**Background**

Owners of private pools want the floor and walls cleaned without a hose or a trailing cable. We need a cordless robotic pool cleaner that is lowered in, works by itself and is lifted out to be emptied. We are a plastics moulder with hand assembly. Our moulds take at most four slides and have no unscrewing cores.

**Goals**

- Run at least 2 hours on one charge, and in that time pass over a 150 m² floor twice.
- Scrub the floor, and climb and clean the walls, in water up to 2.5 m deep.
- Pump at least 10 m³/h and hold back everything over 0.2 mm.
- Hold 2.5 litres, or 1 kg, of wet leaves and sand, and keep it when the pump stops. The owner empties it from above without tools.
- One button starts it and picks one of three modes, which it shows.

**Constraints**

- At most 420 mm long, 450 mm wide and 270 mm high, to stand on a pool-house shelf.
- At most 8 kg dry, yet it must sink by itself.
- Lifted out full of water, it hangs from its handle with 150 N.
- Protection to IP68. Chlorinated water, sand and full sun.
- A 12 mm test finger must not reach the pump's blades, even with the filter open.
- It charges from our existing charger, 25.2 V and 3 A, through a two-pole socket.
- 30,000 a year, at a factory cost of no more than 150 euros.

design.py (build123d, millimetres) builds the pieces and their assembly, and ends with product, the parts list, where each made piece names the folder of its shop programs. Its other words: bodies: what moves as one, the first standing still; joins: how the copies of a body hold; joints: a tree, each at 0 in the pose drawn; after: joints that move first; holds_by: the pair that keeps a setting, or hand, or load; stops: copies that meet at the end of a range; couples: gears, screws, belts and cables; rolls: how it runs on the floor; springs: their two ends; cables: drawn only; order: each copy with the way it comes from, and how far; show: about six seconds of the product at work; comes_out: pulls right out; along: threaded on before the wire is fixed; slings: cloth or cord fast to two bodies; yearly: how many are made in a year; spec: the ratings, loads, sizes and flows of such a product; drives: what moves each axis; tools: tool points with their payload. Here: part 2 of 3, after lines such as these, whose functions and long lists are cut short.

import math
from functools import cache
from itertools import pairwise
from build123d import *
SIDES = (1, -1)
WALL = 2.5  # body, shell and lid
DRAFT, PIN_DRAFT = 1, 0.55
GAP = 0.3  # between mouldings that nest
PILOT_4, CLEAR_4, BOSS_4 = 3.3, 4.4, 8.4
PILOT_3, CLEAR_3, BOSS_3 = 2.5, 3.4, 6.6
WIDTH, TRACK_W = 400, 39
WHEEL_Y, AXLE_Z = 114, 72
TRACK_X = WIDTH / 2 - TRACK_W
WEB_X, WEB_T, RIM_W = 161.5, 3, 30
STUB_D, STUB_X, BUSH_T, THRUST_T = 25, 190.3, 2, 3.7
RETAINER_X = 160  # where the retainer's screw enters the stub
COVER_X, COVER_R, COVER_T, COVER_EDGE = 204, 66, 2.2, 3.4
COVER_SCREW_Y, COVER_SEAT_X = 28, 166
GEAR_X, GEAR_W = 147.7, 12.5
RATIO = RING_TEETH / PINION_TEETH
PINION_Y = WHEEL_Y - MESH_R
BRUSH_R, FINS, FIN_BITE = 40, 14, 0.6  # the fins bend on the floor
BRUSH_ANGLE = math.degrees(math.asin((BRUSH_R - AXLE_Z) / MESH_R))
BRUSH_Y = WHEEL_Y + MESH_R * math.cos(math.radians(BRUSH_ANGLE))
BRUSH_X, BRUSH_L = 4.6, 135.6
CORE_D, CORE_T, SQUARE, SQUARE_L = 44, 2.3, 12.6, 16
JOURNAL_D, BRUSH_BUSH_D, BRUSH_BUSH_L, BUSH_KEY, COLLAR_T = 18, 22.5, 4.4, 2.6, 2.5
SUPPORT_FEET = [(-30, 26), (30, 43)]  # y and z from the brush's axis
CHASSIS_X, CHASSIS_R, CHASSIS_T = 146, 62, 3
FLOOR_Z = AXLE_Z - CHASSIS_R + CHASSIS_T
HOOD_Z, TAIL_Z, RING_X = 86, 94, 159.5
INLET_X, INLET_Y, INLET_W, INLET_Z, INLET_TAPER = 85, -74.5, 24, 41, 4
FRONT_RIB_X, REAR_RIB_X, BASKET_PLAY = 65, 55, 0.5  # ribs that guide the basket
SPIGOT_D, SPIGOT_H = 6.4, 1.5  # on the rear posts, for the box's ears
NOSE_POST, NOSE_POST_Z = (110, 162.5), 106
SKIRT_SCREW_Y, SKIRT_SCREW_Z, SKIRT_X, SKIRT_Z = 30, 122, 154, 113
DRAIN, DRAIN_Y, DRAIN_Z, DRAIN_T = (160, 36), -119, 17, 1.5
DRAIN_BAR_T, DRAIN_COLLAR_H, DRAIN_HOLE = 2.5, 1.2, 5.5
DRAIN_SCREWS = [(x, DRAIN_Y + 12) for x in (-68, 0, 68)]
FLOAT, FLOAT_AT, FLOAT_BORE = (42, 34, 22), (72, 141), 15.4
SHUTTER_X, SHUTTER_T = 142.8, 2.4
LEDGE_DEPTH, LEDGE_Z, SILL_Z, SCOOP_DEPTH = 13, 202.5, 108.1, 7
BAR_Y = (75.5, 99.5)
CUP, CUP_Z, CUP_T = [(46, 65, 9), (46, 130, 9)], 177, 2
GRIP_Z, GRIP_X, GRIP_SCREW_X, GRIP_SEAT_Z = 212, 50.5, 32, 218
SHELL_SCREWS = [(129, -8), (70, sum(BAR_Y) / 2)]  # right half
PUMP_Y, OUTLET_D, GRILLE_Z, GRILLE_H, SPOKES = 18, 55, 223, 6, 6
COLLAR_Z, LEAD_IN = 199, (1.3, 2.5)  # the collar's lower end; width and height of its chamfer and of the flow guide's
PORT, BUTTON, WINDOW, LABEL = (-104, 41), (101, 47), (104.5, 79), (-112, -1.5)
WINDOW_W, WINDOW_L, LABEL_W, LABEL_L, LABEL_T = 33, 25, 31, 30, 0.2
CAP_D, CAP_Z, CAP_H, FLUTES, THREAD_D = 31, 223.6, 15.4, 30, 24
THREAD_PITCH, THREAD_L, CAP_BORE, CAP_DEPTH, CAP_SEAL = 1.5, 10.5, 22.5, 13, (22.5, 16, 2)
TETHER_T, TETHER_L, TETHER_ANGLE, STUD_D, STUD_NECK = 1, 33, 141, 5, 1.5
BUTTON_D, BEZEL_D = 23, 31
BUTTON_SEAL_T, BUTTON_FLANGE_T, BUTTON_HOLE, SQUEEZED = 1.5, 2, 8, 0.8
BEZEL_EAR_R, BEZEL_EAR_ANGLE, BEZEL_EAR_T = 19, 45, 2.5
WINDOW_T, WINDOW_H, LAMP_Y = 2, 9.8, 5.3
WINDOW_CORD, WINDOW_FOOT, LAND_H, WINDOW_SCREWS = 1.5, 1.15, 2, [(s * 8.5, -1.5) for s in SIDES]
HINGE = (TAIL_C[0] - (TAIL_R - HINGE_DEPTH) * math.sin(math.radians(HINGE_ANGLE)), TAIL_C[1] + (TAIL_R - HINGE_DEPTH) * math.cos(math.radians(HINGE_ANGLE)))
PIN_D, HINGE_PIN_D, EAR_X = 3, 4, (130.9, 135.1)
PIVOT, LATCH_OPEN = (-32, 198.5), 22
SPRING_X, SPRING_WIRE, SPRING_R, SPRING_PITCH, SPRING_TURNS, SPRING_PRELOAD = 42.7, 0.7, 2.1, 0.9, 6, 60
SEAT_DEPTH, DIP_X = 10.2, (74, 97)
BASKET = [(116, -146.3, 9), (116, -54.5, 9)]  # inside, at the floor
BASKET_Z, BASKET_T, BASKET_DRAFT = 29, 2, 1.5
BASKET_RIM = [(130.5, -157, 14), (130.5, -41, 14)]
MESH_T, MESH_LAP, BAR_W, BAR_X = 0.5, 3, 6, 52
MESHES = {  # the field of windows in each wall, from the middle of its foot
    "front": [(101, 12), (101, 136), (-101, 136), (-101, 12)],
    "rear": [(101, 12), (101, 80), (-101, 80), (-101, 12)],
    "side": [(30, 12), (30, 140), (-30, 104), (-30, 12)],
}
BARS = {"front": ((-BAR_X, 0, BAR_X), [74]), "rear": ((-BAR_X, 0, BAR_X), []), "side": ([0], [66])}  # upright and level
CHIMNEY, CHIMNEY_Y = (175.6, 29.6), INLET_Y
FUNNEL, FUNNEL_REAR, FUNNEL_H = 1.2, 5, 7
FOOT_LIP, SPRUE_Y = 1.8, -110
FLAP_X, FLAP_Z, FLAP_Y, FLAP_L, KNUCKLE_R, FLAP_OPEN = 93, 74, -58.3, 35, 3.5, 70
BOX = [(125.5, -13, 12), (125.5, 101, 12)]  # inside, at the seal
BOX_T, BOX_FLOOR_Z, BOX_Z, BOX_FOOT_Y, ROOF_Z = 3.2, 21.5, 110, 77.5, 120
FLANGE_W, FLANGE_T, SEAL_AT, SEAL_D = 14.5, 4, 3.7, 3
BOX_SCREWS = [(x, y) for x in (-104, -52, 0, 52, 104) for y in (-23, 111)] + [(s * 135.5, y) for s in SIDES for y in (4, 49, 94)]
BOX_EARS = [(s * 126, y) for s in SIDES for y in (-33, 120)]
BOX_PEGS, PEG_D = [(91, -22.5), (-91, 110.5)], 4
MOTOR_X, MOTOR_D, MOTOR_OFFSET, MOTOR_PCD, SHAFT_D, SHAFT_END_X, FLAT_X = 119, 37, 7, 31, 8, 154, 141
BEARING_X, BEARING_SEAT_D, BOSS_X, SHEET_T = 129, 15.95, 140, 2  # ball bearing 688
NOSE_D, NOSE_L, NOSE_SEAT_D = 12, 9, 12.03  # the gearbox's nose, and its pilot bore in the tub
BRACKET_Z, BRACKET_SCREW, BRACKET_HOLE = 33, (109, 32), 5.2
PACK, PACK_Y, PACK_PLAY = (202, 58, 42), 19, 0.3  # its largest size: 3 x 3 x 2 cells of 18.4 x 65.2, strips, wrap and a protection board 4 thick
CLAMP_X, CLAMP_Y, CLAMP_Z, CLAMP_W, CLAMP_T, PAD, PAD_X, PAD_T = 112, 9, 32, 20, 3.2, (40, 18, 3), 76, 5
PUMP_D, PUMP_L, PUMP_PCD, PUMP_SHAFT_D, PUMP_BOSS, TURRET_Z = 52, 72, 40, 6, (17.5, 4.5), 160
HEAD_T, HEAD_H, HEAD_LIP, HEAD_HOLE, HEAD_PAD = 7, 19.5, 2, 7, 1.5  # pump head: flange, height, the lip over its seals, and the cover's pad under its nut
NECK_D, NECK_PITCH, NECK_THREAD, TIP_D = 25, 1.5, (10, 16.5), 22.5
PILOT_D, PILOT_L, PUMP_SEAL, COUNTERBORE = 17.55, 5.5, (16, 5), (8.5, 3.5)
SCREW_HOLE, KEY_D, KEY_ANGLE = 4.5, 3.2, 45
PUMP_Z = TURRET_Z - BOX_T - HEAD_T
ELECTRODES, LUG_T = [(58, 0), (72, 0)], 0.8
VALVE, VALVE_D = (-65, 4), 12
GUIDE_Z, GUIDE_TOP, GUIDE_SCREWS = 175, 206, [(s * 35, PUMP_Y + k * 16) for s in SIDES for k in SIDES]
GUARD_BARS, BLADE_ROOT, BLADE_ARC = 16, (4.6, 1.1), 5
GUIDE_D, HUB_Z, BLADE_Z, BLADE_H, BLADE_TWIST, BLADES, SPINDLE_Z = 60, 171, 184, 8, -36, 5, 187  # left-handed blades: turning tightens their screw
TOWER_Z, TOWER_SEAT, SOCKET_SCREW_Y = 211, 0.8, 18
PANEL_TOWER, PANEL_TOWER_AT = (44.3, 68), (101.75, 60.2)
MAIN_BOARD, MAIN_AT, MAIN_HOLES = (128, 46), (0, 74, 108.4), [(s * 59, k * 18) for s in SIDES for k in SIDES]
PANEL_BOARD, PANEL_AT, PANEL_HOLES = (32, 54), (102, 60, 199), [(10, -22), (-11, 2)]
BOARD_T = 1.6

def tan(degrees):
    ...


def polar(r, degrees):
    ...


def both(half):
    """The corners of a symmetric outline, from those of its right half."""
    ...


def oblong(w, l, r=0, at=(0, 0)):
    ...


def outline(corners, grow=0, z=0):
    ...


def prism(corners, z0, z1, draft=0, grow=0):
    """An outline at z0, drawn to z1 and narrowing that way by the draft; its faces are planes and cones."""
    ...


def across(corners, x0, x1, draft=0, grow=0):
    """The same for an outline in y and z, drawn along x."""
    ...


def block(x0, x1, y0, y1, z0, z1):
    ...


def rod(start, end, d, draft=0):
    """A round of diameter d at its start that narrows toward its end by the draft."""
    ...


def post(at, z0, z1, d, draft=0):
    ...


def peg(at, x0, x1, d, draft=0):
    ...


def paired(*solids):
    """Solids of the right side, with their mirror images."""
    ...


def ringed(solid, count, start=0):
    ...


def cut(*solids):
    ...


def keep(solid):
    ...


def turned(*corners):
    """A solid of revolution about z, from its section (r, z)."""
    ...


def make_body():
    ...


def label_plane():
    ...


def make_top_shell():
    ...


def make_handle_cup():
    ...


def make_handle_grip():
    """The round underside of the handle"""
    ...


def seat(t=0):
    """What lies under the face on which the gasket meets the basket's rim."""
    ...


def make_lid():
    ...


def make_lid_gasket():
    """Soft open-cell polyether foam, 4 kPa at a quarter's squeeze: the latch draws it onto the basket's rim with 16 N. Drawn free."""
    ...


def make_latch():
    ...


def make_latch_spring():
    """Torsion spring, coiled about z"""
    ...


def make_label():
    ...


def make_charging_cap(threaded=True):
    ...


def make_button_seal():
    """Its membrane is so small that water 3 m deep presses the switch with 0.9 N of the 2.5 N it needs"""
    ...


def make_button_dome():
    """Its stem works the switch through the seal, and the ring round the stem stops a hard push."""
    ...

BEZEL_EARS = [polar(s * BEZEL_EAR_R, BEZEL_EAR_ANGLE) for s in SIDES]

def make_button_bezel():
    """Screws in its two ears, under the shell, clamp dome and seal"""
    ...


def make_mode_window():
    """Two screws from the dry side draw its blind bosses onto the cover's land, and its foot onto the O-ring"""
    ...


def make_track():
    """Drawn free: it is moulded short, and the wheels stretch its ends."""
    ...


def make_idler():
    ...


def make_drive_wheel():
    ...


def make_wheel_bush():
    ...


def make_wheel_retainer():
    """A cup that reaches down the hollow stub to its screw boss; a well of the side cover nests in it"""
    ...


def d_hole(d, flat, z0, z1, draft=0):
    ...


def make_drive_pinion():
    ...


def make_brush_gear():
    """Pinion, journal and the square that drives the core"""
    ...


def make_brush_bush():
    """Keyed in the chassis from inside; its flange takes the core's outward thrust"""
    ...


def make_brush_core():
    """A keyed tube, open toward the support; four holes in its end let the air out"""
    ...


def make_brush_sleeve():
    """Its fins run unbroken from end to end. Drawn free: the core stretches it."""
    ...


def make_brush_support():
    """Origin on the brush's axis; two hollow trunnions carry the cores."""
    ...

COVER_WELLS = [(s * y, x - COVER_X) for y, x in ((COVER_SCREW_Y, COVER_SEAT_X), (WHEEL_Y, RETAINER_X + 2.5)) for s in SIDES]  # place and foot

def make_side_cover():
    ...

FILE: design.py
def make_screw_plug():
    """Closes a screw well of the side cover"""
    with BuildPart() as plug:
        with BuildSketch(Plane.XZ):
            Polygon((0, 0), (0, -1.6), (3.8, -1.6), (3.9, -7), (5, -7), (5.5, -6), (5.62, 0), align=None)
        revolve()
    return plug.part


# ---- Chassis


def tub_profile(t=0, top=TAIL_Z):
    """The tub between its side walls, seen from the side: floor, brush hood and tail wall."""
    r, hood = CHASSIS_R - t, HOOD_Z - CHASSIS_T - BRUSH_R + t
    nose = WHEEL_Y + CHASSIS_R + 0.3 + 4 * t
    with BuildSketch(Plane.YZ) as profile:
        with BuildLine():
            tail = CenterArc((-WHEEL_Y, AXLE_Z), r, 180, 90)
            arch = CenterArc((BRUSH_Y, BRUSH_R), hood, 90, 89)
            Polyline(tail @ 1, (BRUSH_Y - hood - 0.6, AXLE_Z - r), arch @ 1)
            brow = [(nose, top)] if t else [(nose, HOOD_Z), (WHEEL_Y, HOOD_Z), (WHEEL_Y, top)]
            Polyline(arch @ 0, (nose, BRUSH_R + hood), *brow, (-WHEEL_Y - r - (top - AXLE_Z) * tan(DRAFT), top), tail @ 0)
        make_face()
    return profile.sketch.face()


def tub_span(t=0, top=TAIL_Z, x=WIDTH / 2):
    return Solid.extrude(Pos(-x, 0, 0) * tub_profile(t, top), (2 * x, 0, 0))


def tub_room(t, top=150):
    """The tub's inside, t from its outer face; the side walls lean out."""
    return tub_span(t, top) & prism(oblong(2 * (CHASSIS_X - t - 0.6), 420), 0, top + 1, -0.55)


def inlet_form(t=0):
    return prism(oblong(2 * INLET_X, INLET_W, 4, (0, INLET_Y)), FLOOR_Z - CHASSIS_T - 1, INLET_Z + 2, DRAFT, t + 0.4)


def inlet_spigot():
    """It plugs into the basket's chimney; its top tapers to a land of 0.8."""
    corners, low = oblong(2 * INLET_X, INLET_W, 4, (0, INLET_Y)), INLET_Z - INLET_TAPER
    grow = 2.6 - (low - FLOOR_Z + CHASSIS_T + 1) * tan(DRAFT)
    return prism(corners, low, FLOOR_Z - 1, -DRAFT, grow).fuse(prism(corners, low, INLET_Z, 20, grow))


def basket_guides():
    """Right side: ribs that lead the basket's foot past the box's flange and onto the inlet."""
    (x, rear, _), (_, front, _) = BASKET
    out, low, knee = BASKET_T + FOOT_LIP + BASKET_PLAY, FLOOR_Z - 1, INLET_Z + 9
    top, side = BOX_Z - FLANGE_T - 0.5, AXLE_Z + CHASSIS_R - 1
    ahead = [(front + out - 0.1, low), (-19, low), (-27, top), (-29, top), (front + out + 0.35, knee)]
    behind = [(-190, low), (rear - out + 0.1, low), (rear - out - 0.35, knee), (rear - out - 2, 78), (-160, TAIL_Z - 0.5), (-190, TAIL_Z - 0.5)]
    beside = [(x + out - 0.1, low), (150, low), (150, side), (CHASSIS_X - 4, side), (x + out + 3, 108), (x + out + 0.35, knee)]
    ribs = [across(rib, at - 2, at + 2) & prism(oblong(3.2, 400, at=(at, 0)), low, 140, PIN_DRAFT) for rib, at in ((ahead, FRONT_RIB_X), (behind, REAR_RIB_X))]
    middle = (rear + front) / 2
    ribs.append((Plane.XZ * prism(beside, -middle - 2, 2 - middle)) & prism(oblong(400, 3.5, at=(0, middle)), low, 140, PIN_DRAFT))
    return [rib & tub_room(1) for rib in ribs]


def drain_form(t=0):
    return prism(oblong(*DRAIN, 3, (0, DRAIN_Y)), DRAIN_Z + t, 5, -3, 1 + t)


def chassis_posts():
    """The hollow posts: place, foot, top, width of the hollow, and depth of the solid top."""
    rear = [(at, FLOOR_Z - CHASSIS_T, BOX_Z - FLANGE_T, 5, 13) for at in BOX_EARS if at[1] < 0]
    return rear + [((s * NOSE_POST[0], NOSE_POST[1]), HOOD_Z - CHASSIS_T, NOSE_POST_Z, 8.6, 2.5) for s in SIDES]


def shaft_slot(t=0, draft=0):
    """Right side: the drive shaft comes down this slot when the box is set in."""
    return across([(PINION_Y - 7.5, AXLE_Z - 7.5, 7.3), (PINION_Y + 7.5, AXLE_Z - 7.5, 7.3), (PINION_Y + 9, 140), (PINION_Y - 9, 140)], 138, 165, draft, -t)


def wheel_ring(y, root=CHASSIS_X):
    """Right side: the ring that shields a wheel's inner face."""
    return peg((y, AXLE_Z), root, RING_X, 2 * CHASSIS_R - 0.6, DRAFT) - peg((y, AXLE_Z), root, RING_X, 2 * CHASSIS_R - 6, -DRAFT)


def side_holes():
    """Right side: the keyed seat of the brush's bush, and the pilots of the skirt's screws."""
    key = across(oblong(BUSH_KEY + GAP, BUSH_KEY + GAP, at=(BRUSH_Y + BRUSH_BUSH_D / 2, BRUSH_R)), 141, 150)
    return [peg((BRUSH_Y, BRUSH_R), 141, 150, BRUSH_BUSH_D + GAP).fuse(key), *[peg((s * SKIRT_SCREW_Y, SKIRT_SCREW_Z), SKIRT_X, 143, PILOT_4, PIN_DRAFT) for s in SIDES]]


def make_chassis():
    wheels = [(s * WHEEL_Y, AXLE_Z) for s in SIDES]
    seats = [(at, RETAINER_X) for at in wheels] + [((s * COVER_SCREW_Y, AXLE_Z), COVER_SEAT_X) for s in SIDES]
    skirts = [((s * SKIRT_SCREW_Y, SKIRT_SCREW_Z), SKIRT_X - 0.05) for s in SIDES]
    front = WHEEL_Y + CHASSIS_R
    with BuildPart() as chassis:
        with BuildSketch(Plane.YZ):
            with Locations((0, AXLE_Z)):
                SlotCenterToCenter(2 * WHEEL_Y, 2 * CHASSIS_R)
            Polygon((WHEEL_Y, AXLE_Z), (front, AXLE_Z), (front + 0.3, HOOD_Z), (WHEEL_Y, HOOD_Z), align=None)
        extrude(amount=CHASSIS_X, both=True)
        add(tub_span(x=CHASSIS_X))
        cut(tub_room(CHASSIS_T))
        cut(prism(oblong(2 * (CHASSIS_X - CHASSIS_T - 0.3), 130, at=(0, 130)), HOOD_Z - 1, 0, -0.55) - tub_span())
        # Each side: a ring round each wheel, hollow stubs, ribs, and bosses for retainers, cover and skirt
        outside = [wheel_ring(y) for y, _ in wheels]
        outside += [peg(at, CHASSIS_X, STUB_X, STUB_D, 0.6) - peg(at, CHASSIS_X, STUB_X, STUB_D - 6.6, -0.6) for at in wheels]
        outside += [peg(at, x, CHASSIS_X, BOSS_4, -0.6) for at, x in seats + skirts]
        outside += [across(oblong(1.8, 88, at=(s * COVER_SCREW_Y, 58)), CHASSIS_X, CHASSIS_X + 7, DRAFT) for s in SIDES]
        outside += [across(oblong(2 * (WHEEL_Y - CHASSIS_R) + 3, 1.8, at=(0, AXLE_Z)), CHASSIS_X, CHASSIS_X + 6, DRAFT)]
        # A shelf under the body's skirt keeps the pump from drawing water past the basket
        shelf = across(oblong(2 * PINION_Y, 2.4, at=(0, SKIRT_Z - 1.4)), CHASSIS_X, RING_X, 0.6)
        add(paired(*outside, shelf.cut(*[peg(at, CHASSIS_X, RING_X, 2 * CHASSIS_R - 3) for at in wheels])))
        cut(*paired(shaft_slot(), *side_holes(), *[peg(at, x, CHASSIS_X - 1.5, PILOT_4, PIN_DRAFT) for at, x in seats]))
        # Inlet channel, the drain's recess, and ribs under box and basket
        add([inlet_spigot(), drain_form(CHASSIS_T) & tub_room(1), *paired(*basket_guides())])
        add([prism(oblong(1.8, 80, at=(x, 31)), FLOOR_Z, BOX_FLOOR_Z - BOX_T - 1, DRAFT) for x in (-100, -50, 50, 100)])
        add(paired(prism(oblong(2, 50, at=(106, -85)), FLOOR_Z, BASKET_Z - BASKET_T - GAP, 0.6)))
        add([post(at, DRAIN_Z + 8.5, DRAIN_Z + 2, BOSS_3, -DRAFT) for at in DRAIN_SCREWS])
        cut(inlet_form(), drain_form(), *[post(at, DRAIN_Z, DRAIN_Z + 7, PILOT_3, PIN_DRAFT) for at in DRAIN_SCREWS])
        cut(*[prism(oblong(11, 16, 2, (16 * k, DRAIN_Y - 5)), DRAIN_Z + CHASSIS_T, DRAIN_Z, DRAFT) for k in range(-4, 5)])
        # Ribbed pegs for the floats; posts for box, nose and brush support
        ribs = ringed(prism(oblong(2.4, 1.2, at=(FLOAT_BORE / 2, 0)), 0, FLOAT[2] - 3, 0.6), 4, 45)
        tube = post((0, 0), 0, FLOAT[2], FLOAT_BORE + 0.4, 0.8).fuse(*ribs) - post((0, 0), 0, FLOAT[2], FLOAT_BORE - 4.2, -0.6)
        add(paired(Pos(*FLOAT_AT, HOOD_Z) * tube))
        for at, foot, top, d, deep in chassis_posts():
            rear = at[1] < 0  # a spigot for the box's ear, or a socket for the body's boss
            seat = post(at, top, top + SPIGOT_H, SPIGOT_D, 8) if rear else post(at, top, top + 2.5, 12, DRAFT) - post(at, top, top + 2.5, BOSS_4 + 0.2, -12)
            add([post(at, top, foot + 1, d + 4.6, -0.8), seat])
            cut(post(at, top - deep, foot - 1, d, -0.8), post(at, top + SPIGOT_H, top - deep, PILOT_4 if rear else CLEAR_4, PIN_DRAFT))
        for at in (at for at in BOX_EARS if at[1] > 0):
            add(post(at, BOX_Z - FLANGE_T, HOOD_Z - 9, BOSS_4, -0.8) & tub_room(1))
            cut(post(at, BOX_Z - FLANGE_T, HOOD_Z - 1, PILOT_4, PIN_DRAFT))
        for y, z in SUPPORT_FEET:
            at, z = (0, BRUSH_Y + y), BRUSH_R + z
            add([post(at, z + 12.5, z + 1, BOSS_4, -DRAFT), post(at, z, z + 1, BOSS_4)])
            cut(post(at, z, z + 10.5, PILOT_4, PIN_DRAFT))
    return chassis.part


def make_right_shutter():
    """Slides down the shaft's slot after the box and closes it; the body holds it down."""
    top, back = AXLE_Z + CHASSIS_R, SHUTTER_X - SHUTTER_T
    slot = shaft_slot(0.15, 0.6)
    rails = (slot - shaft_slot(1.8)) & block(SHUTTER_X, CHASSIS_X - 0.3, 0, WHEEL_Y, AXLE_Z + 8, top)
    with BuildPart() as shutter:
        add(across(oblong(24, top + SHUTTER_T - AXLE_Z, at=(PINION_Y, (top + SHUTTER_T + AXLE_Z) / 2)), SHUTTER_X, back))
        add([*rails.solids(), Pos(0, 0, 0.8) * wheel_ring(WHEEL_Y, SHUTTER_X) & slot])
        add(across(oblong(22, 2, at=(PINION_Y, top + 1)), SHUTTER_X, CHASSIS_X - 0.3))
        cut(peg((PINION_Y, AXLE_Z), back, CHASSIS_X, 14.2))
    return shutter.part


def make_left_shutter():
    with BuildPart() as shutter:
        add(make_right_shutter().mirror(Plane.YZ))
    return shutter.part


def make_drain_flap():
    with BuildPart() as flap:
        with BuildSketch():
            RectangleRounded(*DRAIN, 3)
            with Locations([(x, y - DRAIN_Y) for x, y in DRAIN_SCREWS]):
                Circle(DRAIN_HOLE / 2, mode=Mode.SUBTRACT)
        extrude(amount=DRAIN_T)
    return flap.part


def make_drain_bar():
    """Its collars take the screws' force, so that the flap is squeezed by a fifth."""
    top = DRAIN_BAR_T + DRAIN_COLLAR_H
    with BuildPart() as bar:
        with BuildSketch():
            RectangleRounded(DRAIN[0], 12, 3)
        extrude(amount=DRAIN_BAR_T)
        add([post((x, 0), DRAIN_BAR_T, top, DRAIN_HOLE - 0.1) for x, _ in DRAIN_SCREWS])
        cut(*[post((x, 0), 0, top, CLEAR_3) for x, _ in DRAIN_SCREWS])
    return bar.part


def make_float():
    """Pushed over a ribbed peg in the nose; it trims the robot to sink slowly"""
    with BuildPart() as foam:
        add(prism(oblong(*FLOAT[:2], 8), 0, FLOAT[2], 2))
        fillet(foam.faces().sort_by(Axis.Z)[-1].edges(), 4)
        cut(post((0, 0), 0, FLOAT[2], FLOAT_BORE, 0.8))
    return foam.part


# ---- Basket


def basket_form(t=0):
    return prism(both(BASKET), BASKET_Z, 215, -BASKET_DRAFT, t)


def basket_walls():
    """Name of the mesh, its plane, and the way out through that wall."""
    (x, rear, _), (_, front, _) = BASKET
    lean, middle, walls = tan(BASKET_DRAFT), (rear + front) / 2, []
    for name, at, out, along in (("front", (0, front), (0, 1), (-1, 0)), ("rear", (0, rear), (0, -1), (1, 0)), ("side", (x, middle), (1, 0), (0, 1))):
        walls.append((name, Plane((*at, BASKET_Z), (*along, 0), (*out, -lean)), Vector(*out, 0)))
    return [*walls, ("side", Plane((-x, middle, BASKET_Z), (0, 1, 0), (1, 0, lean)).offset(-MESH_T), Vector(-1, 0, 0))]


def grid(name, width):
    """The bars across a field of windows."""
    upright, level = BARS[name]
    with BuildSketch() as bars:
        add([Face(outline(oblong(width, 400, at=(u, 0)))) for u in upright] + [Face(outline(oblong(400, width, at=(0, v)))) for v in level])
        add(Face(outline(MESHES[name])), mode=Mode.INTERSECT)
    return bars.sketch


def make_mesh(name):
    """The frame's bars key through its slots. Woven, 180 micron, and drawn as a solid sheet"""
    with BuildPart() as mesh:
        with BuildSketch():
            add(Face(outline(MESHES[name], MESH_LAP)))
            add(grid(name, BAR_W - 2), mode=Mode.SUBTRACT)
        extrude(amount=MESH_T)
    return mesh.part


def panes(name):
    """The corners of each window between the bars."""
    (x1, low), (_, right), (x0, left), _ = MESHES[name]
    upright, level = BARS[name]
    half = BAR_W / 2
    for a, b in pairwise([x0 - half, *upright, x1 + half]):
        for foot, head in pairwise([low - half, *level, None]):
            top = lambda u: (u, head - half if head else left + (right - left) * (u - x0) / (x1 - x0))
            yield [(b - half, foot + half), top(b - half), top(a + half), (a + half, foot + half)]


def make_basket_frame():
    with BuildPart() as frame:
        add(basket_form(BASKET_T))
        add(prism(both(BASKET_RIM), 215, 105, 0.6) - seat(LEDGE_DEPTH - SEAT_DEPTH))
        keep(seat())
        cut(basket_form())
        for name, plane, out in basket_walls():
            way = math.copysign(1, plane.z_dir.dot(out))
            cut(*[plane * prism(pane, MESH_T / 2, 4 * way, -6) for pane in panes(name)])
            cut(plane * make_mesh(name))
    return frame.part


def chimney_form(t=0):
    return prism(oblong(*CHIMNEY, 5, (0, CHIMNEY_Y)), BASKET_Z - BASKET_T, FLAP_Z, DRAFT, t)


def funnel_form(t=0):
    """The chimney's flared foot, which finds the inlet."""
    (w, l), low = CHIMNEY, BASKET_Z - BASKET_T
    mouth = oblong(w + 2 * FUNNEL, l + FUNNEL + FUNNEL_REAR, 5 + FUNNEL, (0, CHIMNEY_Y + (FUNNEL - FUNNEL_REAR) / 2))
    return Solid.make_loft([outline(mouth, t, low), outline(oblong(w, l, 5, (0, CHIMNEY_Y)), t - 0.4, low + FUNNEL_H)], ruled=True)


def floor_pads(t=0):
    return [prism(oblong(34, 12, 3.5, (x, -137)), BASKET_Z - BASKET_T, BASKET_Z + 5 - t, 5, -t * 0.8) for x in (-68, 0, 68)]


def make_basket_floor():
    axis = (FLAP_Y, FLAP_Z + KNUCKLE_R)
    with BuildPart() as floor:
        add(prism(both(BASKET), BASKET_Z - BASKET_T, BASKET_Z + 3, -DRAFT, BASKET_T + FOOT_LIP))
        cut(prism(both(BASKET), BASKET_Z, BASKET_Z + 3, -3, BASKET_T + 0.1))
        add([chimney_form(BASKET_T), funnel_form(BASKET_T + 0.6), *floor_pads(), post((0, SPRUE_Y), BASKET_Z, BASKET_Z + 0.6, 18, 45)])
        add(paired(prism(oblong(3.4, 10, at=(FLAP_X + 1.8, axis[0] - 1.2)), BASKET_Z, axis[1] + 4, 0.6)))
        cut(chimney_form(), funnel_form(), *floor_pads(BASKET_T), *paired(peg(axis, FLAP_X - 1, FLAP_X + 5, PIN_D + GAP)))
        cut(*[post((x, -140), BASKET_Z - 0.8, BASKET_Z, 3.5) for x in (-102, -34, 34, 102)])
    return floor.part


def make_inlet_flap():
    """Origin on its hinge; two fins meet the basket's wall when it stands open."""
    r, opened = KNUCKLE_R, math.radians(FLAP_OPEN)
    wall = BASKET[1][1] + (FLAP_Z + 8.5 - BASKET_Z) * tan(BASKET_DRAFT) - FLAP_Y
    fin = (wall + 3 * math.cos(opened)) / math.sin(opened)
    with BuildPart() as flap:
        add(prism(both([(FLAP_X, -FLAP_L, 4), (FLAP_X, 0, 0)]), -r, 2 - r))
        add(paired(across([(-r - 0.3, -r), (r, -r, r - 0.05), (r - 0.2, r, 3), (-r, r, 3)], FLAP_X - 11, FLAP_X) & prism(oblong(10.5, 20, at=(FLAP_X - 5.25, 0)), -r, 2 * r, 0.6)))
        add(paired(across([(-10, -2), (0, -2), (-3, fin), (-4.5, fin)], BAR_X - 1, BAR_X + 1) & prism(oblong(1.6, 30, at=(BAR_X, 0)), -r, 9, DRAFT)))
        cut(*paired(peg((0, 0), FLAP_X - 9, FLAP_X, PIN_D - 0.04)))
    return flap.part


# ---- Sealed box


def tub_form(t=0):
    """The box's lower half, t outside its inner face."""
    (x, rear, r), _ = BOX
    foot = both([(x - 1.6, rear + 1.6, r), (x - 1.6, BOX_FOOT_Y - 0.27 * t, r)])
    return Solid.make_loft([outline(foot, t, BOX_FLOOR_Z - t), outline(both(BOX), t, BOX_Z)], ruled=True)


def make_box_tub(stock=0):
    shaft, low = (PINION_Y, AXLE_Z), BOX_Z - FLANGE_T
    posts = [(BRACKET_SCREW, BRACKET_Z), ((CLAMP_X, CLAMP_Y), CLAMP_Z)]
    end, side = PACK[0] / 2 + PACK_PLAY, PACK[1] / 2 + PACK_PLAY
    with BuildPart() as tub:
        add(tub_form(BOX_T))
        add([prism(both(BOX), BOX_Z, low, DRAFT, FLANGE_W), *[prism(oblong(15, 28, 7, (x, y - math.copysign(7, y))), BOX_Z, low, DRAFT) for x, y in BOX_EARS]])
        add([post(at, low, BOX_Z - 15, BOSS_4 + 0.2, DRAFT) for at in BOX_SCREWS])
        add(paired(peg(shaft, 118, BOSS_X, 24.4, DRAFT)))
        # Ribs hold the long rear wall against the water's pressure
        rib = lambda x: across([(-11, 24), (-11, low + 1), (-25, low + 1), (-17, 24)], x - 1.5, x + 1.5) & prism(oblong(2.6, 40, at=(x, -20)), low + 1, 24, PIN_DRAFT)
        add(paired(rib(26), rib(78)))
        cut(tub_form(), prism(both(BOX), BOX_Z - 2.3, BOX_Z, 0, SEAL_AT + 1.9) - prism(both(BOX), BOX_Z - 2.3, BOX_Z, 0, SEAL_AT - 1.9))
        cut(*[post(at, BOX_Z, BOX_Z - 13, PILOT_4, PIN_DRAFT) for at in BOX_SCREWS], *[post(at, low, BOX_Z, CLEAR_4) for at in BOX_EARS])
        cut(*paired(shaft_seat(stock)))
        # Two pegs locate the cover; the rear ears sit on the chassis's spigots
        add([Pos(*at, BOX_Z) * turned((0, 0), (PEG_D / 2, 0), (PEG_D / 2 - 0.03, 2.5), (PEG_D / 2 - 0.8, 3.8), (0, 3.8)) for at in BOX_PEGS])
        cut(*[post(at, low, low + SPIGOT_H + 0.1, SPIGOT_D + 0.1, 8) for at in BOX_EARS if at[1] < 0])
        # Bosses for brackets and clamp, cradles for the motors, stops for the pack
        add(paired(*[post(at, z, BOX_FLOOR_Z - 1, BOSS_4, -DRAFT) for at, z in posts]))
        cradle = prism(oblong(2.6, 22, at=(50, PINION_Y - MOTOR_OFFSET - 3)), BOX_FLOOR_Z - 1, AXLE_Z - 12, 0.6) - peg((PINION_Y - MOTOR_OFFSET, AXLE_Z), 40, 60, MOTOR_D - 0.9)
        stops = [prism(oblong(2, 12, at=(end + 1, PACK_Y + s * 21)), BOX_FLOOR_Z - 1, 29, DRAFT) for s in SIDES]
        stops += [prism(oblong(20, 2, at=(25, PACK_Y + side + 1)), BOX_FLOOR_Z - 1, 29, DRAFT), prism(oblong(2, 3, at=(25, PACK_Y - side - 1.5)), BOX_FLOOR_Z - 1, 29, DRAFT)]
        add(paired(cradle, *stops))
        cut(*paired(*[post(at, z, z - 11.5, PILOT_4, PIN_DRAFT) for at, z in posts]))
    return tub.part


def shaft_seat(stock=0):
    """Right side: seats for the gearbox's nose and the bearing, bored in line after moulding, and for the 18 mm lip seal."""
    x, pilot, r = BEARING_X, (NOSE_SEAT_D - stock) / 2, (BEARING_SEAT_D - stock) / 2
    bore = turned((0, 120), (pilot, 120), (pilot, x), (r, x), (r, x + 5 - (8.5 - r)), (8.5, x + 5), (8.88, x + 5), (8.88, BOSS_X - 1), (9.5, BOSS_X), (0, BOSS_X))
    return Pos(0, PINION_Y, AXLE_Z) * Rot(0, 90, 0) * bore


def make_box_seal():
    """Drawn free: the cover presses it into its groove."""
    with BuildPart() as seal:
        path = outline(both(BOX), SEAL_AT)
        with BuildSketch(Plane(path @ 0, z_dir=path % 0)):
            Circle(SEAL_D / 2)
        sweep(path=path)
    return seal.part


def cover_form(t=0):
    """The box's upper half with its three towers, t inside its outer face."""
    top, foot = TOWER_Z + TOWER_SEAT - t, ROOF_Z - 6
    with BuildPart() as form:
        add(prism(both(BOX), BOX_Z, ROOF_Z - t, DRAFT, BOX_T - t))
        add(prism(oblong(92, 62, 16, (0, PUMP_Y)), foot, TURRET_Z - t, DRAFT, -t))
        add(prism(oblong(38, 56, 15, PORT), foot, top, 0.7, -t))
        add(prism(oblong(*PANEL_TOWER, 10, PANEL_TOWER_AT), foot, top, 0.7, -t))
    return form.part

def make_box_cover():
    pump, top = (0, PUMP_Y), TOWER_Z + TOWER_SEAT
    hanging = [((MAIN_AT[0] + x, MAIN_AT[1] + y), MAIN_AT[2], ROOF_Z, BOSS_3, PILOT_3) for x, y in MAIN_HOLES]
    hanging += [((PANEL_AT[0] + x, PANEL_AT[1] + y), PANEL_AT[2] + BOARD_T, top - 0.5, BOSS_3, PILOT_3) for x, y in PANEL_HOLES]
    sockets = [(PORT[0], PORT[1] + s * SOCKET_SCREW_Y) for s in SIDES] + [(BUTTON[0] + x, BUTTON[1] + y) for x, y in BEZEL_EARS]
    window, roof = oblong(WINDOW_W, WINDOW_L, 6, WINDOW), TURRET_Z - BOX_T
    with BuildPart() as cover:
        add(cover_form())
        add(prism(both(BOX), BOX_Z, BOX_Z + FLANGE_T, DRAFT, FLANGE_W))
        cut(cover_form(BOX_T), *[post(at, BOX_Z, BOX_Z + FLANGE_T, CLEAR_4) for at in BOX_SCREWS])
        cut(*[post(at, BOX_Z, BOX_Z + FLANGE_T, PEG_D + 0.15, -PIN_DRAFT) for at in BOX_PEGS])
        # Bosses: blind, so that no screw lets water in
        add([post(at, z, over - 2, d, -DRAFT) for at, z, over, d, _ in hanging] + [post(at, top - 10, top - 2, BOSS_3, -DRAFT) for at in sockets])
        add([post(at, GUIDE_Z, TURRET_Z - 1, BOSS_3, -DRAFT) for at in GUIDE_SCREWS])
        cut(*[post(at, z, over - 2.3, pilot, PIN_DRAFT) for at, z, over, _, pilot in hanging], *[post(at, top, top - 8, PILOT_3, PIN_DRAFT) for at in sockets])
        cut(*[post(at, GUIDE_Z, TURRET_Z + 1, PILOT_3, PIN_DRAFT) for at in GUIDE_SCREWS])
        # The pump head's seat: a pad for its nut, the room for its O-ring, and a peg that keeps it from turning
        add([post(pump, TURRET_Z, TURRET_Z + HEAD_PAD, 35, 45), Pos(*pump) * post(polar(PUMP_PCD / 2, KEY_ANGLE), roof, roof - 4, KEY_D - 0.1, 3)])
        cut(post(pump, roof, TURRET_Z + HEAD_PAD, NECK_D + 0.2, -PIN_DRAFT), post(pump, roof, roof + 1.55, 30.4))
        # Holes and O-ring seats of the socket, the relief valve and the electrodes
        cut(post(PORT, top - 5, top, 12.4), Pos(*PORT, top) * turned((7.7, -1.55), (10.4, -1.55), (10.4, 0), (7.7, 0)))
        cut(post(VALVE, ROOF_Z - BOX_T, ROOF_Z, VALVE_D + 0.2), post(VALVE, ROOF_Z - 1.15, ROOF_Z, 16.2))
        cut(*[post(at, ROOF_Z - BOX_T, ROOF_Z, 4.1).fuse(post(at, ROOF_Z - 0.78, ROOF_Z, 6.6)) for at in ELECTRODES])
        # Seats of button and window; the window's O-ring lies round a land with its screw holes and the lamps' slot
        cut(post(BUTTON, TOWER_Z, top, BEZEL_D + 0.2), post(BUTTON, top - 5, top, BUTTON_HOLE), prism(window, TOWER_Z, top, 0, 0.1))
        add(prism(window, TOWER_Z, TOWER_Z + LAND_H, 3, -WINDOW_T - 0.05))
        cut(prism(window, top - BOX_T, TOWER_Z + LAND_H - 2.4, DRAFT, -4.5), prism(oblong(22, 3.6, 1.7, (WINDOW[0], WINDOW[1] + LAMP_Y)), top - 5, top + 5))
        cut(*[Pos(*WINDOW) * post(at, top - 5, top + 5, CLEAR_3) for at in WINDOW_SCREWS])
    return cover.part


MOTOR_HOLES = [polar(MOTOR_PCD / 2, a) for a in (60, 120, 240, 300)]  # about the gearbox's middle
BRACKET_Y = (21, 74)
BRACKET_PLATE = [(BRACKET_Y[1], 43, 0), (87, 73, 9), (84, 93, 6), (52, 93, 8), (BRACKET_Y[0], 43, 0)]
BRACKET_TOE_X = 103


def make_right_bracket():
    """A torque arm: the tub's pilot bore locates the gearbox, and the arm swings about it until its foot meets the boss."""
    t, low = SHEET_T, BRACKET_Z + 2 * SHEET_T
    with BuildPart() as bracket:
        with BuildSketch(Plane.YZ.offset(MOTOR_X)):
            add(Face(outline([(BRACKET_Y[0], low), (BRACKET_Y[1], low), *BRACKET_PLATE])))
            with Locations([(PINION_Y - MOTOR_OFFSET + y, AXLE_Z + z) for y, z in MOTOR_HOLES]):
                Circle(1.65, mode=Mode.SUBTRACT)
            with Locations((PINION_Y, AXLE_Z)):
                Circle(NOSE_D / 2 + 0.1, mode=Mode.SUBTRACT)
        extrude(amount=t)
        with BuildSketch(Plane.XZ.offset(-BRACKET_Y[0])):
            with Locations((MOTOR_X - t, low)):
                Circle(2 * t)
                Circle(t, mode=Mode.SUBTRACT)
                Rectangle(5, 5, align=(Align.MIN, Align.MAX), mode=Mode.INTERSECT)
        extrude(amount=BRACKET_Y[0] - BRACKET_Y[1])
        with BuildSketch(Plane.XY.offset(BRACKET_Z)):
            add(Face(outline([(BRACKET_TOE_X, BRACKET_Y[0]), (MOTOR_X - t, BRACKET_Y[0]), (MOTOR_X - t, BRACKET_Y[1]), (BRACKET_TOE_X, BRACKET_Y[1])])))
            with Locations(BRACKET_SCREW):
                Circle(BRACKET_HOLE / 2, mode=Mode.SUBTRACT)
        extrude(amount=t)
    return bracket.part


def make_left_bracket():
    with BuildPart() as bracket:
        add(make_right_bracket().mirror(Plane.YZ))
    return bracket.part


PUMP_HOLES = [polar(PUMP_PCD / 2, 90 * k) for k in range(4)]
HEAD_OUTSIDE = [(PUMP_D / 2 - 0.5, 0), (PUMP_D / 2, 0.5), (PUMP_D / 2, HEAD_T), (NECK_D / 2, HEAD_T), (NECK_D / 2, NECK_THREAD[1]), (TIP_D / 2, NECK_THREAD[1] + 1.25), (TIP_D / 2, HEAD_H - 0.5), (TIP_D / 2 - 0.5, HEAD_H)]
HEAD_INSIDE = [(PILOT_D / 2 + 0.5, 0), (PILOT_D / 2, 0.5), (PILOT_D / 2, PILOT_L), (PUMP_SEAL[0] / 2, PILOT_L + 1.5), (PUMP_SEAL[0] / 2, HEAD_H - HEAD_LIP), (HEAD_HOLE / 2, HEAD_H - HEAD_LIP), (HEAD_HOLE / 2, HEAD_H)]


def make_pump_head():
    """The motor's boss and two lip seals, with grease between them, sit in one bore, under a lip that keeps sand off.
    The motor lies on the flange with heat paste, and the neck stands in the pump's flow: its 20 W cost about 20 K."""
    with BuildPart() as head:
        with BuildSketch(Plane.XZ):
            Polygon(*HEAD_OUTSIDE, *HEAD_INSIDE[::-1], align=None)
        revolve()
        with Locations([(*at, HEAD_T) for at in PUMP_HOLES]):
            CounterBoreHole(SCREW_HOLE / 2, COUNTERBORE[0] / 2, COUNTERBORE[1], HEAD_T)
        with Locations((*polar(PUMP_PCD / 2, KEY_ANGLE), HEAD_T)):
            Hole(KEY_D / 2, HEAD_T)
    return head.part


def clamp_form(t=0):
    """What lies under the strap, from its feet."""
    top, x = BOX_FLOOR_Z + PACK[2] + 0.7 * PAD_T - CLAMP_Z, PACK[0] / 2 + 1.5
    return Plane.XZ * prism(both([(CLAMP_X + 12, -9), (CLAMP_X + 12, 0), (x + 1.5, 0, 4.5), (x, top, 1.2)]), -30, 30, grow=t)


def make_battery_clamp():
    with BuildPart() as clamp:
        add(clamp_form(CLAMP_T))
        cut(clamp_form(), block(-140, 140, -40, 40, -20, 0))
        keep(prism(oblong(2 * CLAMP_X + 14, CLAMP_W, 4), 0, 40, 0.6))
        cut(*paired(post((CLAMP_X, 0), 0, 5, CLEAR_4)))
    return clamp.part


def make_battery_pad():
    with BuildPart() as pad:
        with BuildSketch():
            RectangleRounded(*PAD)
        extrude(amount=PAD_T)
    return pad.part


def blade_sweep(section):
    return Solid.extrude_linear_with_rotation(Face(section), (0, 0, 0), (0, 0, BLADE_H), BLADE_TWIST).translate((0, 0, BLADE_Z - HUB_Z))


def make_impeller():
    r, seat_z, top = GUIDE_D / 2 - 1, SPINDLE_Z - HUB_Z, BLADE_Z + BLADE_H - HUB_Z + 3
    tip = Edge.make_three_point_arc(polar(r, -BLADE_ARC), polar(r, 0), polar(r, BLADE_ARC))
    section = Wire([tip, *Wire.make_polygon([tip @ 1, BLADE_ROOT, (BLADE_ROOT[0], -BLADE_ROOT[1]), tip @ 0], close=False).edges()])
    low = BLADE_Z - HUB_Z
    with BuildPart() as impeller:
        with BuildSketch(Plane.XZ):
            Polygon((0, 0), (5.6, 0), (6.2, low), (5.9, top), (0, top), align=None)
        revolve()
        add(ringed(blade_sweep(section), BLADES))
        cut(d_hole(PUMP_SHAFT_D + 0.02, 0.5, seat_z, 0, -PIN_DRAFT), post((0, 0), seat_z, top, CLEAR_3), post((0, 0), seat_z + 2.4, top, 7.6, -DRAFT))
    return impeller.part


def make_flow_guide():
    r, top, (lead, rise) = GUIDE_D / 2, GUIDE_TOP - GUIDE_Z, LEAD_IN
    with BuildPart() as guide:
        with BuildSketch(Plane.XZ):
            Polygon((r + 2.6, 0), (r + 8.4, 0), (r + 8.4, 2.5), (r + 4.4, 2.5), (r + 2.8, 4), (r + 2.3, top), (r + 0.1 + lead, top), (r + 0.1, top - rise), (r + 0.4, 5), (r + 1, 2), align=None)
        revolve()
        # Bars keep fingers from the impeller
        add(ringed(prism(oblong(5.4, 3.6, at=(r + 5.5, 0)), 0, TURRET_Z + 1 - GUIDE_Z, DRAFT), GUARD_BARS, 180 / GUARD_BARS))
        for x, y in GUIDE_SCREWS:
            reach, angle = math.hypot(x, y - PUMP_Y), math.degrees(math.atan2(y - PUMP_Y, x))
            add(Rot(0, 0, angle) * prism([(r + 3, -4.5), (reach + 4.5, -4.5, 4.4), (reach + 4.5, 4.5, 4.4), (r + 3, 4.5)], 0, 2.5))
            cut(post((x, y - PUMP_Y), 0, 3, CLEAR_3))
    return guide.part


def make_board(size, holes):
    with BuildPart() as board:
        with BuildSketch():
            RectangleRounded(*size, 3)
            with Locations(holes):
                Circle(1.6, mode=Mode.SUBTRACT)
        extrude(amount=BOARD_T)
    return board.part


def make_main_board():
    return make_board(MAIN_BOARD, MAIN_HOLES)


def make_panel_board():
    return make_board(PANEL_BOARD, PANEL_HOLES)


# ---- Bought parts


def make_screw(d, length, head_d, head_h, point):
    with BuildPart() as screw:
        with BuildSketch(Plane.XZ):
            tip = 0.1 * d if point > 1 else d / 2 - point
            Polygon((0, -length), (tip, -length), (d / 2, point - length), (d / 2, 0), (head_d / 2, 0), (head_d / 2, 0.5 * head_h), (0.32 * head_d, head_h), (0, head_h), align=None)
        revolve()
        with BuildSketch(Plane.XY.offset(head_h)):
            Rectangle(d, 0.2 * d)
            Rectangle(0.2 * d, d)
        extrude(amount=-0.55 * head_h, mode=Mode.SUBTRACT)
    return screw.part


def make_tapping_screw(d, length):
    return make_screw(d, length, 1.9 * d, 0.83 * d, 0.8 * d)


def make_pan_screw(d, length):
    return make_screw(d, length, *{3: (5.6, 2.4), 4: (8, 3.1)}[d], 0.12 * d)


def make_pin(d, length):
    with BuildPart() as pin:
        Cylinder(d / 2, length, align=(Align.CENTER, Align.CENTER, Align.MIN))
        chamfer(pin.edges().filter_by(GeomType.CIRCLE), 0.3)
    return pin.part


def make_ring(bore, outside, width):
    with BuildPart() as ring:
        with BuildSketch():
            Circle(outside / 2)
            Circle(bore / 2, mode=Mode.SUBTRACT)
        extrude(amount=width)
    return ring.part


def make_lip_seal(bore, outside, width):
    r, out = bore / 2, outside / 2
    with BuildPart() as seal:
        with BuildSketch(Plane.XZ):
            Polygon((out - 1.8, 0), (out, 0), (out, width), (out - 1.2, width), (out - 1.2, 2), (r + 1.4, 2), (r + 1.2, width - 0.5), (r + 0.4, width - 0.5), (r - 0.15, width - 1.6), (r + 0.4, 0.6), (out - 1.8, 0.6), align=None)
        revolve()
    return seal.part


def make_o_ring(bore, cord):
    with BuildPart() as ring:
        Torus((bore + cord) / 2, cord / 2)
    return ring.part


def make_window_o_ring():
    with BuildPart() as ring:
        path = outline(oblong(WINDOW_W, WINDOW_L, 6), WINDOW_CORD / 2 - WINDOW_T)
        with BuildSketch(Plane(path @ 0, z_dir=path % 0)):
            Circle(WINDOW_CORD / 2)
        sweep(path=path)
    return ring.part


def make_nut(d, flats, height):
    with BuildPart() as nut:
        with BuildSketch():
            RegularPolygon(flats / 2, 6, major_radius=False)
            Circle(d / 2, mode=Mode.SUBTRACT)
        extrude(amount=height)
    return nut.part


def make_relief_valve():
    """Origin under its head."""
    with BuildPart() as valve:
        with BuildSketch():
            RegularPolygon(9.5, 6, major_radius=False)
        extrude(amount=4)
        add([post((0, 0), 4, 9, 17, 5), post((0, 0), 0, -9, VALVE_D)])
        cut(post((0, 0), -9, 2, 7))
    return valve.part


def make_lug():
    with BuildPart() as lug:
        with BuildSketch():
            Circle(4)
            Rectangle(4, 13, align=(Align.CENTER, Align.MIN))
            Circle(2.15, mode=Mode.SUBTRACT)
        extrude(amount=-LUG_T)
        add(rod((0, 8, -1.6), (0, 13, -1.6), 3))
    return lug.part


def make_gearmotor():
    """Spur gearbox, motor and encoder cap; origin on the output shaft at the mounting face."""
    middle = (-MOTOR_OFFSET, 0)
    with BuildPart() as motor:
        add([post(middle, 0, -27, MOTOR_D), post(middle, -27, -84, MOTOR_D - 1), post(middle, -84, -96, MOTOR_D - 3), post((0, 0), 0, NOSE_L, NOSE_D)])
        chamfer(motor.faces().sort_by(Axis.Z)[-1].edges(), 0.6)
        cut(post((0, 0), -12, NOSE_L, SHAFT_D + 0.1), *[post((x - MOTOR_OFFSET, y), 0, -6, 3) for x, y in MOTOR_HOLES])
    return motor.part


def make_spindle(d, root, shoulder, end, flat, thread):
    """Its end and the run-out of its flat slope at 30 degrees, to spare the seals' lips."""
    r = d / 2
    with BuildPart() as spindle:
        with BuildSketch(Plane.XZ):
            Polygon((0, root), (r, root), (r, end - 1), (r - tan(30), end), (0, end), align=None)
        revolve()
        with BuildSketch(Plane.XZ):
            Polygon((r - flat, shoulder), (r + flat, shoulder - 2 * flat / tan(30)), (r + flat, end), (r - flat, end), align=None)
        extrude(amount=d, both=True, mode=Mode.SUBTRACT)
        cut(post((0, 0), end, end - 9, thread))
    return spindle.part


def make_pump_motor():
    with BuildPart() as motor:
        add([post((0, 0), 0, -PUMP_L, PUMP_D - 2), post((0, 0), -6, 10 - PUMP_L, PUMP_D), post((0, 0), 0, PUMP_BOSS[1], PUMP_BOSS[0]), post((0, 0), -PUMP_L, -PUMP_L - 4, 16)])
        add([block(s * 15, s * 15.6, -2.4, 2.4, -PUMP_L - 6, -PUMP_L) for s in SIDES])
        cut(post((0, 0), -20, PUMP_BOSS[1], PUMP_SHAFT_D + 0.1), *[post(at, 0, -8, 4) for at in PUMP_HOLES])
    return motor.part


def make_battery_pack():
    with BuildPart() as pack:
        Box(*PACK, align=(Align.CENTER, Align.CENTER, Align.MIN))
        fillet(pack.edges().filter_by(Axis.X), 6)
    return pack.part


SOCKET_TOP = CAP_Z + CAP_DEPTH - 0.8 * CAP_SEAL[2] - TOWER_Z - TOWER_SEAT
SOCKET_SHOULDER = CAP_Z - TETHER_T - 0.2 - TOWER_Z - TOWER_SEAT
SOCKET_THREAD = (SOCKET_TOP - 2, SOCKET_SHOULDER + TETHER_T + 0.4)


def make_charging_socket():
    """Flange socket with two pins and a key; its neck carries the cap's M24 x 1.5 thread, and under that the tether."""
    with BuildPart() as socket:
        add([prism(oblong(29, 44, 13), 0, 3), post((0, 0), 3, SOCKET_SHOULDER, 29), post((0, 0), *SOCKET_THREAD, THREAD_D), post((0, 0), 3, SOCKET_TOP, CAP_BORE - 1), post((0, 0), 0, -12, 12)])
        cut(prism(oblong(13.5, 10, 4), SOCKET_TOP - 9, SOCKET_TOP) - block(-1, 1, 3.5, 6, 0, 30), *[post((0, s * SOCKET_SCREW_Y), 0, 3, CLEAR_3) for s in SIDES])
        add([post((s * 3.5, 0), SOCKET_TOP - 9, SOCKET_TOP - 2, 2.4) for s in SIDES])
    return socket.part


# ---- Places


def sideways(side, x, y, z, turn=0):
    """Places a round piece with its z pointing out of that side."""
    return Location(Plane((side * x, y, z), (0, 1, 0), (side, 0, 0))) * Rot(0, 0, side * turn)


def upward(x, y, z):
    """Places a screw that goes in from below."""
    return Pos(x, y, z) * Rot(180, 0, 0)


WHEELS = [(s, k * WHEEL_Y) for k in SIDES for s in SIDES]
BRUSH_PHASE = BRUSH_ANGLE * (1 - RATIO)
MAIN_PLACE = Pos(*MAIN_AT) * Rot(0, 180, 0)
FLAP_AXIS = (FLAP_Y, FLAP_Z + KNUCKLE_R)
TOWER_TOP = TOWER_Z + TOWER_SEAT
DRAIN_BAR_Z = DRAIN_Z - DRAIN_COLLAR_H - DRAIN_BAR_T
PINS = {"Hinge": (HINGE_PIN_D, 26), "Latch": (PIN_D, 120), "Flap": (PIN_D, 14)}
HEAD_NUT, VALVE_NUT = (NECK_D, 30, 4), (VALVE_D, 15, 3)  # thread, flats, height
CEILING_Z = ROOF_Z - BOX_T

if __name__ == "__main__":
    screw_4x12, screw_4x16, screw_3x10, screw_3x8 = (make_tapping_screw(*size) for size in ((4, 12), (4, 16), (3, 10), (3, 8)))
    screw_m3, screw_m4, screw_m4x10 = make_pan_screw(3, 6), make_pan_screw(4, 8), make_pan_screw(4, 10)
    pump_seal, electrode_ring, lug, nut_m4 = make_lip_seal(PUMP_SHAFT_D, *PUMP_SEAL), make_o_ring(4, 1), make_lug(), make_nut(4, 7, 3.2)
    track, drive_wheel, idler, wheel_bush, retainer = make_track(), make_drive_wheel(), make_idler(), make_wheel_bush(), make_wheel_retainer()
    side_cover, bung, pinion, foam, pad = make_side_cover(), make_screw_plug(), make_drive_pinion(), make_float(), make_battery_pad()
    brush_gear, brush_bush, core, sleeve = make_brush_gear(), make_brush_bush(), make_brush_core(), make_brush_sleeve()
    gearmotor, drive_shaft = make_gearmotor(), make_spindle(SHAFT_D, -12, FLAT_X - MOTOR_X, SHAFT_END_X - MOTOR_X, 1, 4)
    inner_ring, outer_ring, drive_seal = make_ring(8, 10.6, 5), make_ring(11.1, 16, 5), make_lip_seal(8, 18, 5)
    hinge_pin, flap_pin, spring, side_mesh = make_pin(*PINS["Hinge"]), make_pin(*PINS["Flap"]), make_latch_spring(), make_mesh("side")
    walls = [Location(plane) for _, plane, _ in basket_walls()]
    assembly = Compound(children=[
        make_chassis(),  # Chassis-1
        make_right_shutter(),  # Right shutter-1
        make_left_shutter(),  # Left shutter-1
        make_body(),  # Body-1
        make_top_shell(),  # Top shell-1
        make_handle_cup(),  # Handle cup-1
        make_handle_grip(),  # Handle grip-1
        Location(label_plane()) * make_label(),  # Label-1
        *[Pos(s * FLOAT_AT[0], FLOAT_AT[1], HOOD_Z) * foam for s in SIDES],  # Float
        Pos(0, DRAIN_Y, DRAIN_Z - DRAIN_T) * make_drain_flap(),  # Drain flap-1
        Pos(0, DRAIN_SCREWS[0][1], DRAIN_BAR_Z) * make_drain_bar(),  # Drain bar-1
        *[upward(*at, DRAIN_BAR_Z) * screw_3x10 for at in DRAIN_SCREWS],  # Drain screw
        *[upward(s * GRIP_SCREW_X, sum(BAR_Y) / 2, GRIP_SEAT_Z - CUP_T) * screw_3x10 for s in SIDES],  # Grip screw
        *[upward(s * SHELL_SCREWS[0][0], SHELL_SCREWS[0][1], LEDGE_Z - WALL) * screw_4x12 for s in SIDES],  # Shell screw
        *[upward(s * SHELL_SCREWS[1][0], SHELL_SCREWS[1][1], LEDGE_Z - WALL) * screw_4x16 for s in SIDES],  # Handle screw
        *[upward(s * NOSE_POST[0], NOSE_POST[1], NOSE_POST_Z - 2.5) * screw_4x16 for s in SIDES],  # Nose screw
        *[sideways(s, SKIRT_X + 2.4, k * SKIRT_SCREW_Y, SKIRT_SCREW_Z) * screw_4x12 for k in SIDES for s in SIDES],  # Skirt screw
        make_lid(),  # Lid-1
        make_lid_gasket(),  # Lid gasket-1
        make_latch(),  # Latch-1
        sideways(1, -PINS["Latch"][1] / 2, *PIVOT) * make_pin(*PINS["Latch"]),  # Latch pin-1
        *[sideways(1, x, *PIVOT) * spring for x in (SPRING_X, -SPRING_X - SPRING_TURNS * SPRING_PITCH)],  # Latch spring
        *[sideways(s, EAR_X[0] - 0.2, *HINGE) * hinge_pin for s in SIDES],  # Hinge pin
        make_basket_frame(),  # Basket frame-1
        make_basket_floor(),  # Basket floor-1
        walls[0] * make_mesh("front"),  # Front mesh-1
        walls[1] * make_mesh("rear"),  # Rear mesh-1
        *[wall * side_mesh for wall in walls[2:]],  # Side mesh
        Pos(0, *FLAP_AXIS) * make_inlet_flap(),  # Inlet flap-1
        *[sideways(s, FLAP_X - 9, *FLAP_AXIS) * flap_pin for s in SIDES],  # Flap pin
        *[sideways(s, TRACK_X, 0, AXLE_Z) * track for s in SIDES],  # Track
        *[sideways(s, WEB_X, WHEEL_Y, AXLE_Z) * drive_wheel for s in SIDES],  # Drive wheel
        *[sideways(s, WEB_X, -WHEEL_Y, AXLE_Z) * idler for s in SIDES],  # Idler
        *[sideways(s, CHASSIS_X, y, AXLE_Z) * wheel_bush for s, y in WHEELS],  # Wheel bush
        *[sideways(s, RETAINER_X, y, AXLE_Z) * retainer for s, y in WHEELS],  # Wheel retainer
        *[sideways(s, RETAINER_X + 2.5 + COVER_T, y, AXLE_Z) * screw_4x16 for s, y in WHEELS],  # Wheel screw
        *[sideways(s, COVER_X, 0, AXLE_Z) * side_cover for s in SIDES],  # Side cover
        *[sideways(s, COVER_SEAT_X + COVER_T, k * COVER_SCREW_Y, AXLE_Z) * screw_4x16 for k in SIDES for s in SIDES],  # Cover screw
        *[sideways(s, COVER_X, y, AXLE_Z) * bung for y, _ in COVER_WELLS for s in SIDES],  # Screw plug
        *[sideways(s, GEAR_X, PINION_Y, AXLE_Z) * pinion for s in SIDES],  # Drive pinion
        *[sideways(s, SHAFT_END_X + 2.5, PINION_Y, AXLE_Z) * screw_m4 for s in SIDES],  # Pinion screw
        Pos(0, BRUSH_Y, BRUSH_R) * make_brush_support(),  # Brush support-1
        *[upward(0, BRUSH_Y + y, BRUSH_R + z - 3) * screw_4x12 for y, z in SUPPORT_FEET],  # Support screw
        *[sideways(s, BRUSH_X, BRUSH_Y, BRUSH_R, BRUSH_PHASE) * core for s in SIDES],  # Brush core
        *[sideways(s, BRUSH_X, BRUSH_Y, BRUSH_R, BRUSH_PHASE) * sleeve for s in SIDES],  # Brush sleeve
        *[sideways(s, CHASSIS_X - CHASSIS_T, BRUSH_Y, BRUSH_R) * brush_bush for s in SIDES],  # Brush bush
        *[sideways(s, GEAR_X, BRUSH_Y, BRUSH_R, BRUSH_PHASE) * brush_gear for s in SIDES],  # Brush gear
        *[sideways(s, BRUSH_X + BRUSH_L - SQUARE_L + 2.5, BRUSH_Y, BRUSH_R) * screw_4x12 for s in SIDES],  # Brush screw
        make_box_tub(),  # Box tub-1
        make_box_cover(),  # Box cover-1
        Pos(0, 0, BOX_Z - 2.3 + SEAL_D / 2) * make_box_seal(),  # Box seal-1
        *[Pos(*at, BOX_Z + FLANGE_T) * screw_4x16 for at in BOX_SCREWS],  # Box screw
        *[Pos(*at, BOX_Z) * screw_4x16 for at in BOX_EARS],  # Ear screw
        *[sideways(s, MOTOR_X, PINION_Y, AXLE_Z) * gearmotor for s in SIDES],  # Gearmotor
        *[sideways(s, MOTOR_X, PINION_Y, AXLE_Z) * drive_shaft for s in SIDES],  # Drive shaft
        *[sideways(s, BEARING_X, PINION_Y, AXLE_Z) * outer_ring for s in SIDES],  # Bearing outer ring
        *[sideways(s, BEARING_X, PINION_Y, AXLE_Z) * inner_ring for s in SIDES],  # Bearing inner ring
        *[sideways(s, BEARING_X + 5, PINION_Y, AXLE_Z) * drive_seal for s in SIDES],  # Drive shaft seal
        make_right_bracket(),  # Right bracket-1
        make_left_bracket(),  # Left bracket-1
        *[sideways(s, MOTOR_X + SHEET_T, PINION_Y - MOTOR_OFFSET + y, AXLE_Z + z) * screw_m3 for s in SIDES for y, z in MOTOR_HOLES],  # Gearmotor screw
        *[Pos(s * BRACKET_SCREW[0], BRACKET_SCREW[1], BRACKET_Z + SHEET_T) * screw_4x12 for s in SIDES],  # Bracket screw
        Pos(0, PACK_Y, BOX_FLOOR_Z) * make_battery_pack(),  # Battery pack-1
        *[Pos(s * PAD_X, CLAMP_Y, BOX_FLOOR_Z + PACK[2]) * pad for s in SIDES],  # Battery pad
        Pos(0, CLAMP_Y, CLAMP_Z) * make_battery_clamp(),  # Battery clamp-1
        *[Pos(s * CLAMP_X, CLAMP_Y, CLAMP_Z + CLAMP_T) * screw_4x12 for s in SIDES],  # Clamp screw
        Pos(0, PUMP_Y, PUMP_Z) * make_pump_motor(),  # Pump motor-1
        Pos(0, PUMP_Y, PUMP_Z) * make_spindle(PUMP_SHAFT_D, -20, HUB_Z - PUMP_Z, SPINDLE_Z - PUMP_Z, 0.5, 3),  # Pump shaft-1
        Pos(0, PUMP_Y, PUMP_Z) * make_pump_head(),  # Pump head-1
        *[Pos(x, PUMP_Y + y, PUMP_Z + HEAD_T - COUNTERBORE[1]) * screw_m4x10 for x, y in PUMP_HOLES],  # Pump screw
        *[Pos(0, PUMP_Y, PUMP_Z + HEAD_H - HEAD_LIP - k * PUMP_SEAL[1]) * pump_seal for k in (1, 2)],  # Pump shaft seal
        Pos(0, PUMP_Y, PUMP_Z + HEAD_T + 0.55) * make_o_ring(26, 2),  # Head O-ring-1
        Pos(0, PUMP_Y, TURRET_Z + HEAD_PAD) * make_nut(*HEAD_NUT),  # Head nut-1
        Pos(*VALVE, ROOF_Z) * make_relief_valve(),  # Relief valve-1
        Pos(*VALVE, ROOF_Z - 0.4) * make_o_ring(12, 1.5),  # Valve O-ring-1
        upward(*VALVE, CEILING_Z) * make_nut(*VALVE_NUT),  # Valve nut-1
        *[Pos(*at, ROOF_Z) * screw_m4x10 for at in ELECTRODES],  # Electrode screw
        *[Pos(*at, ROOF_Z - 0.28) * electrode_ring for at in ELECTRODES],  # Electrode O-ring
        *[Pos(*at, CEILING_Z) * lug for at in ELECTRODES],  # Electrode lug
        *[upward(*at, CEILING_Z - LUG_T) * nut_m4 for at in ELECTRODES],  # Electrode nut
        Pos(0, PUMP_Y, HUB_Z) * make_impeller(),  # Impeller-1
        Pos(0, PUMP_Y, SPINDLE_Z + 2.4) * make_pan_screw(3, 8),  # Impeller screw-1
        Pos(0, PUMP_Y, GUIDE_Z) * make_flow_guide(),  # Flow guide-1
        *[Pos(*at, GUIDE_Z + 2.5) * screw_3x10 for at in GUIDE_SCREWS],  # Guide screw
        MAIN_PLACE * make_main_board(),  # Main board-1
        *[MAIN_PLACE * Pos(*at, BOARD_T) * screw_3x10 for at in MAIN_HOLES],  # Main board screw
        Pos(*PANEL_AT) * make_panel_board(),  # Panel board-1
        *[Pos(*PANEL_AT) * upward(*at, 0) * screw_3x8 for at in PANEL_HOLES],  # Panel board screw
        Pos(*BUTTON, TOWER_Z) * make_button_seal(),  # Button seal-1
        Pos(*BUTTON, TOWER_Z + SQUEEZED * BUTTON_SEAL_T) * make_button_dome(),  # Button dome-1
        Pos(*BUTTON, TOWER_Z) * make_button_bezel(),  # Button bezel-1
        *[Pos(*BUTTON, TOWER_TOP + BEZEL_EAR_T) * Pos(*at) * screw_3x8 for at in BEZEL_EARS],  # Bezel screw
        Pos(*WINDOW, TOWER_Z) * make_mode_window(),  # Mode window-1
        Pos(*WINDOW, TOWER_Z + WINDOW_CORD / 2) * make_window_o_ring(),  # Window O-ring-1
        *[Pos(*WINDOW, TOWER_Z) * upward(*at, LAND_H - 2.4) * screw_3x8 for at in WINDOW_SCREWS],  # Window screw
        Pos(*PORT, TOWER_TOP) * make_charging_socket(),  # Charging socket-1
        Pos(*PORT, TOWER_TOP - 0.55) * make_o_ring(16, 2),  # Socket O-ring-1
        *[Pos(PORT[0], PORT[1] + s * SOCKET_SCREW_Y, TOWER_TOP + 3) * screw_3x10 for s in SIDES],  # Socket screw
        Pos(*PORT, CAP_Z) * make_charging_cap(),  # Charging cap-1
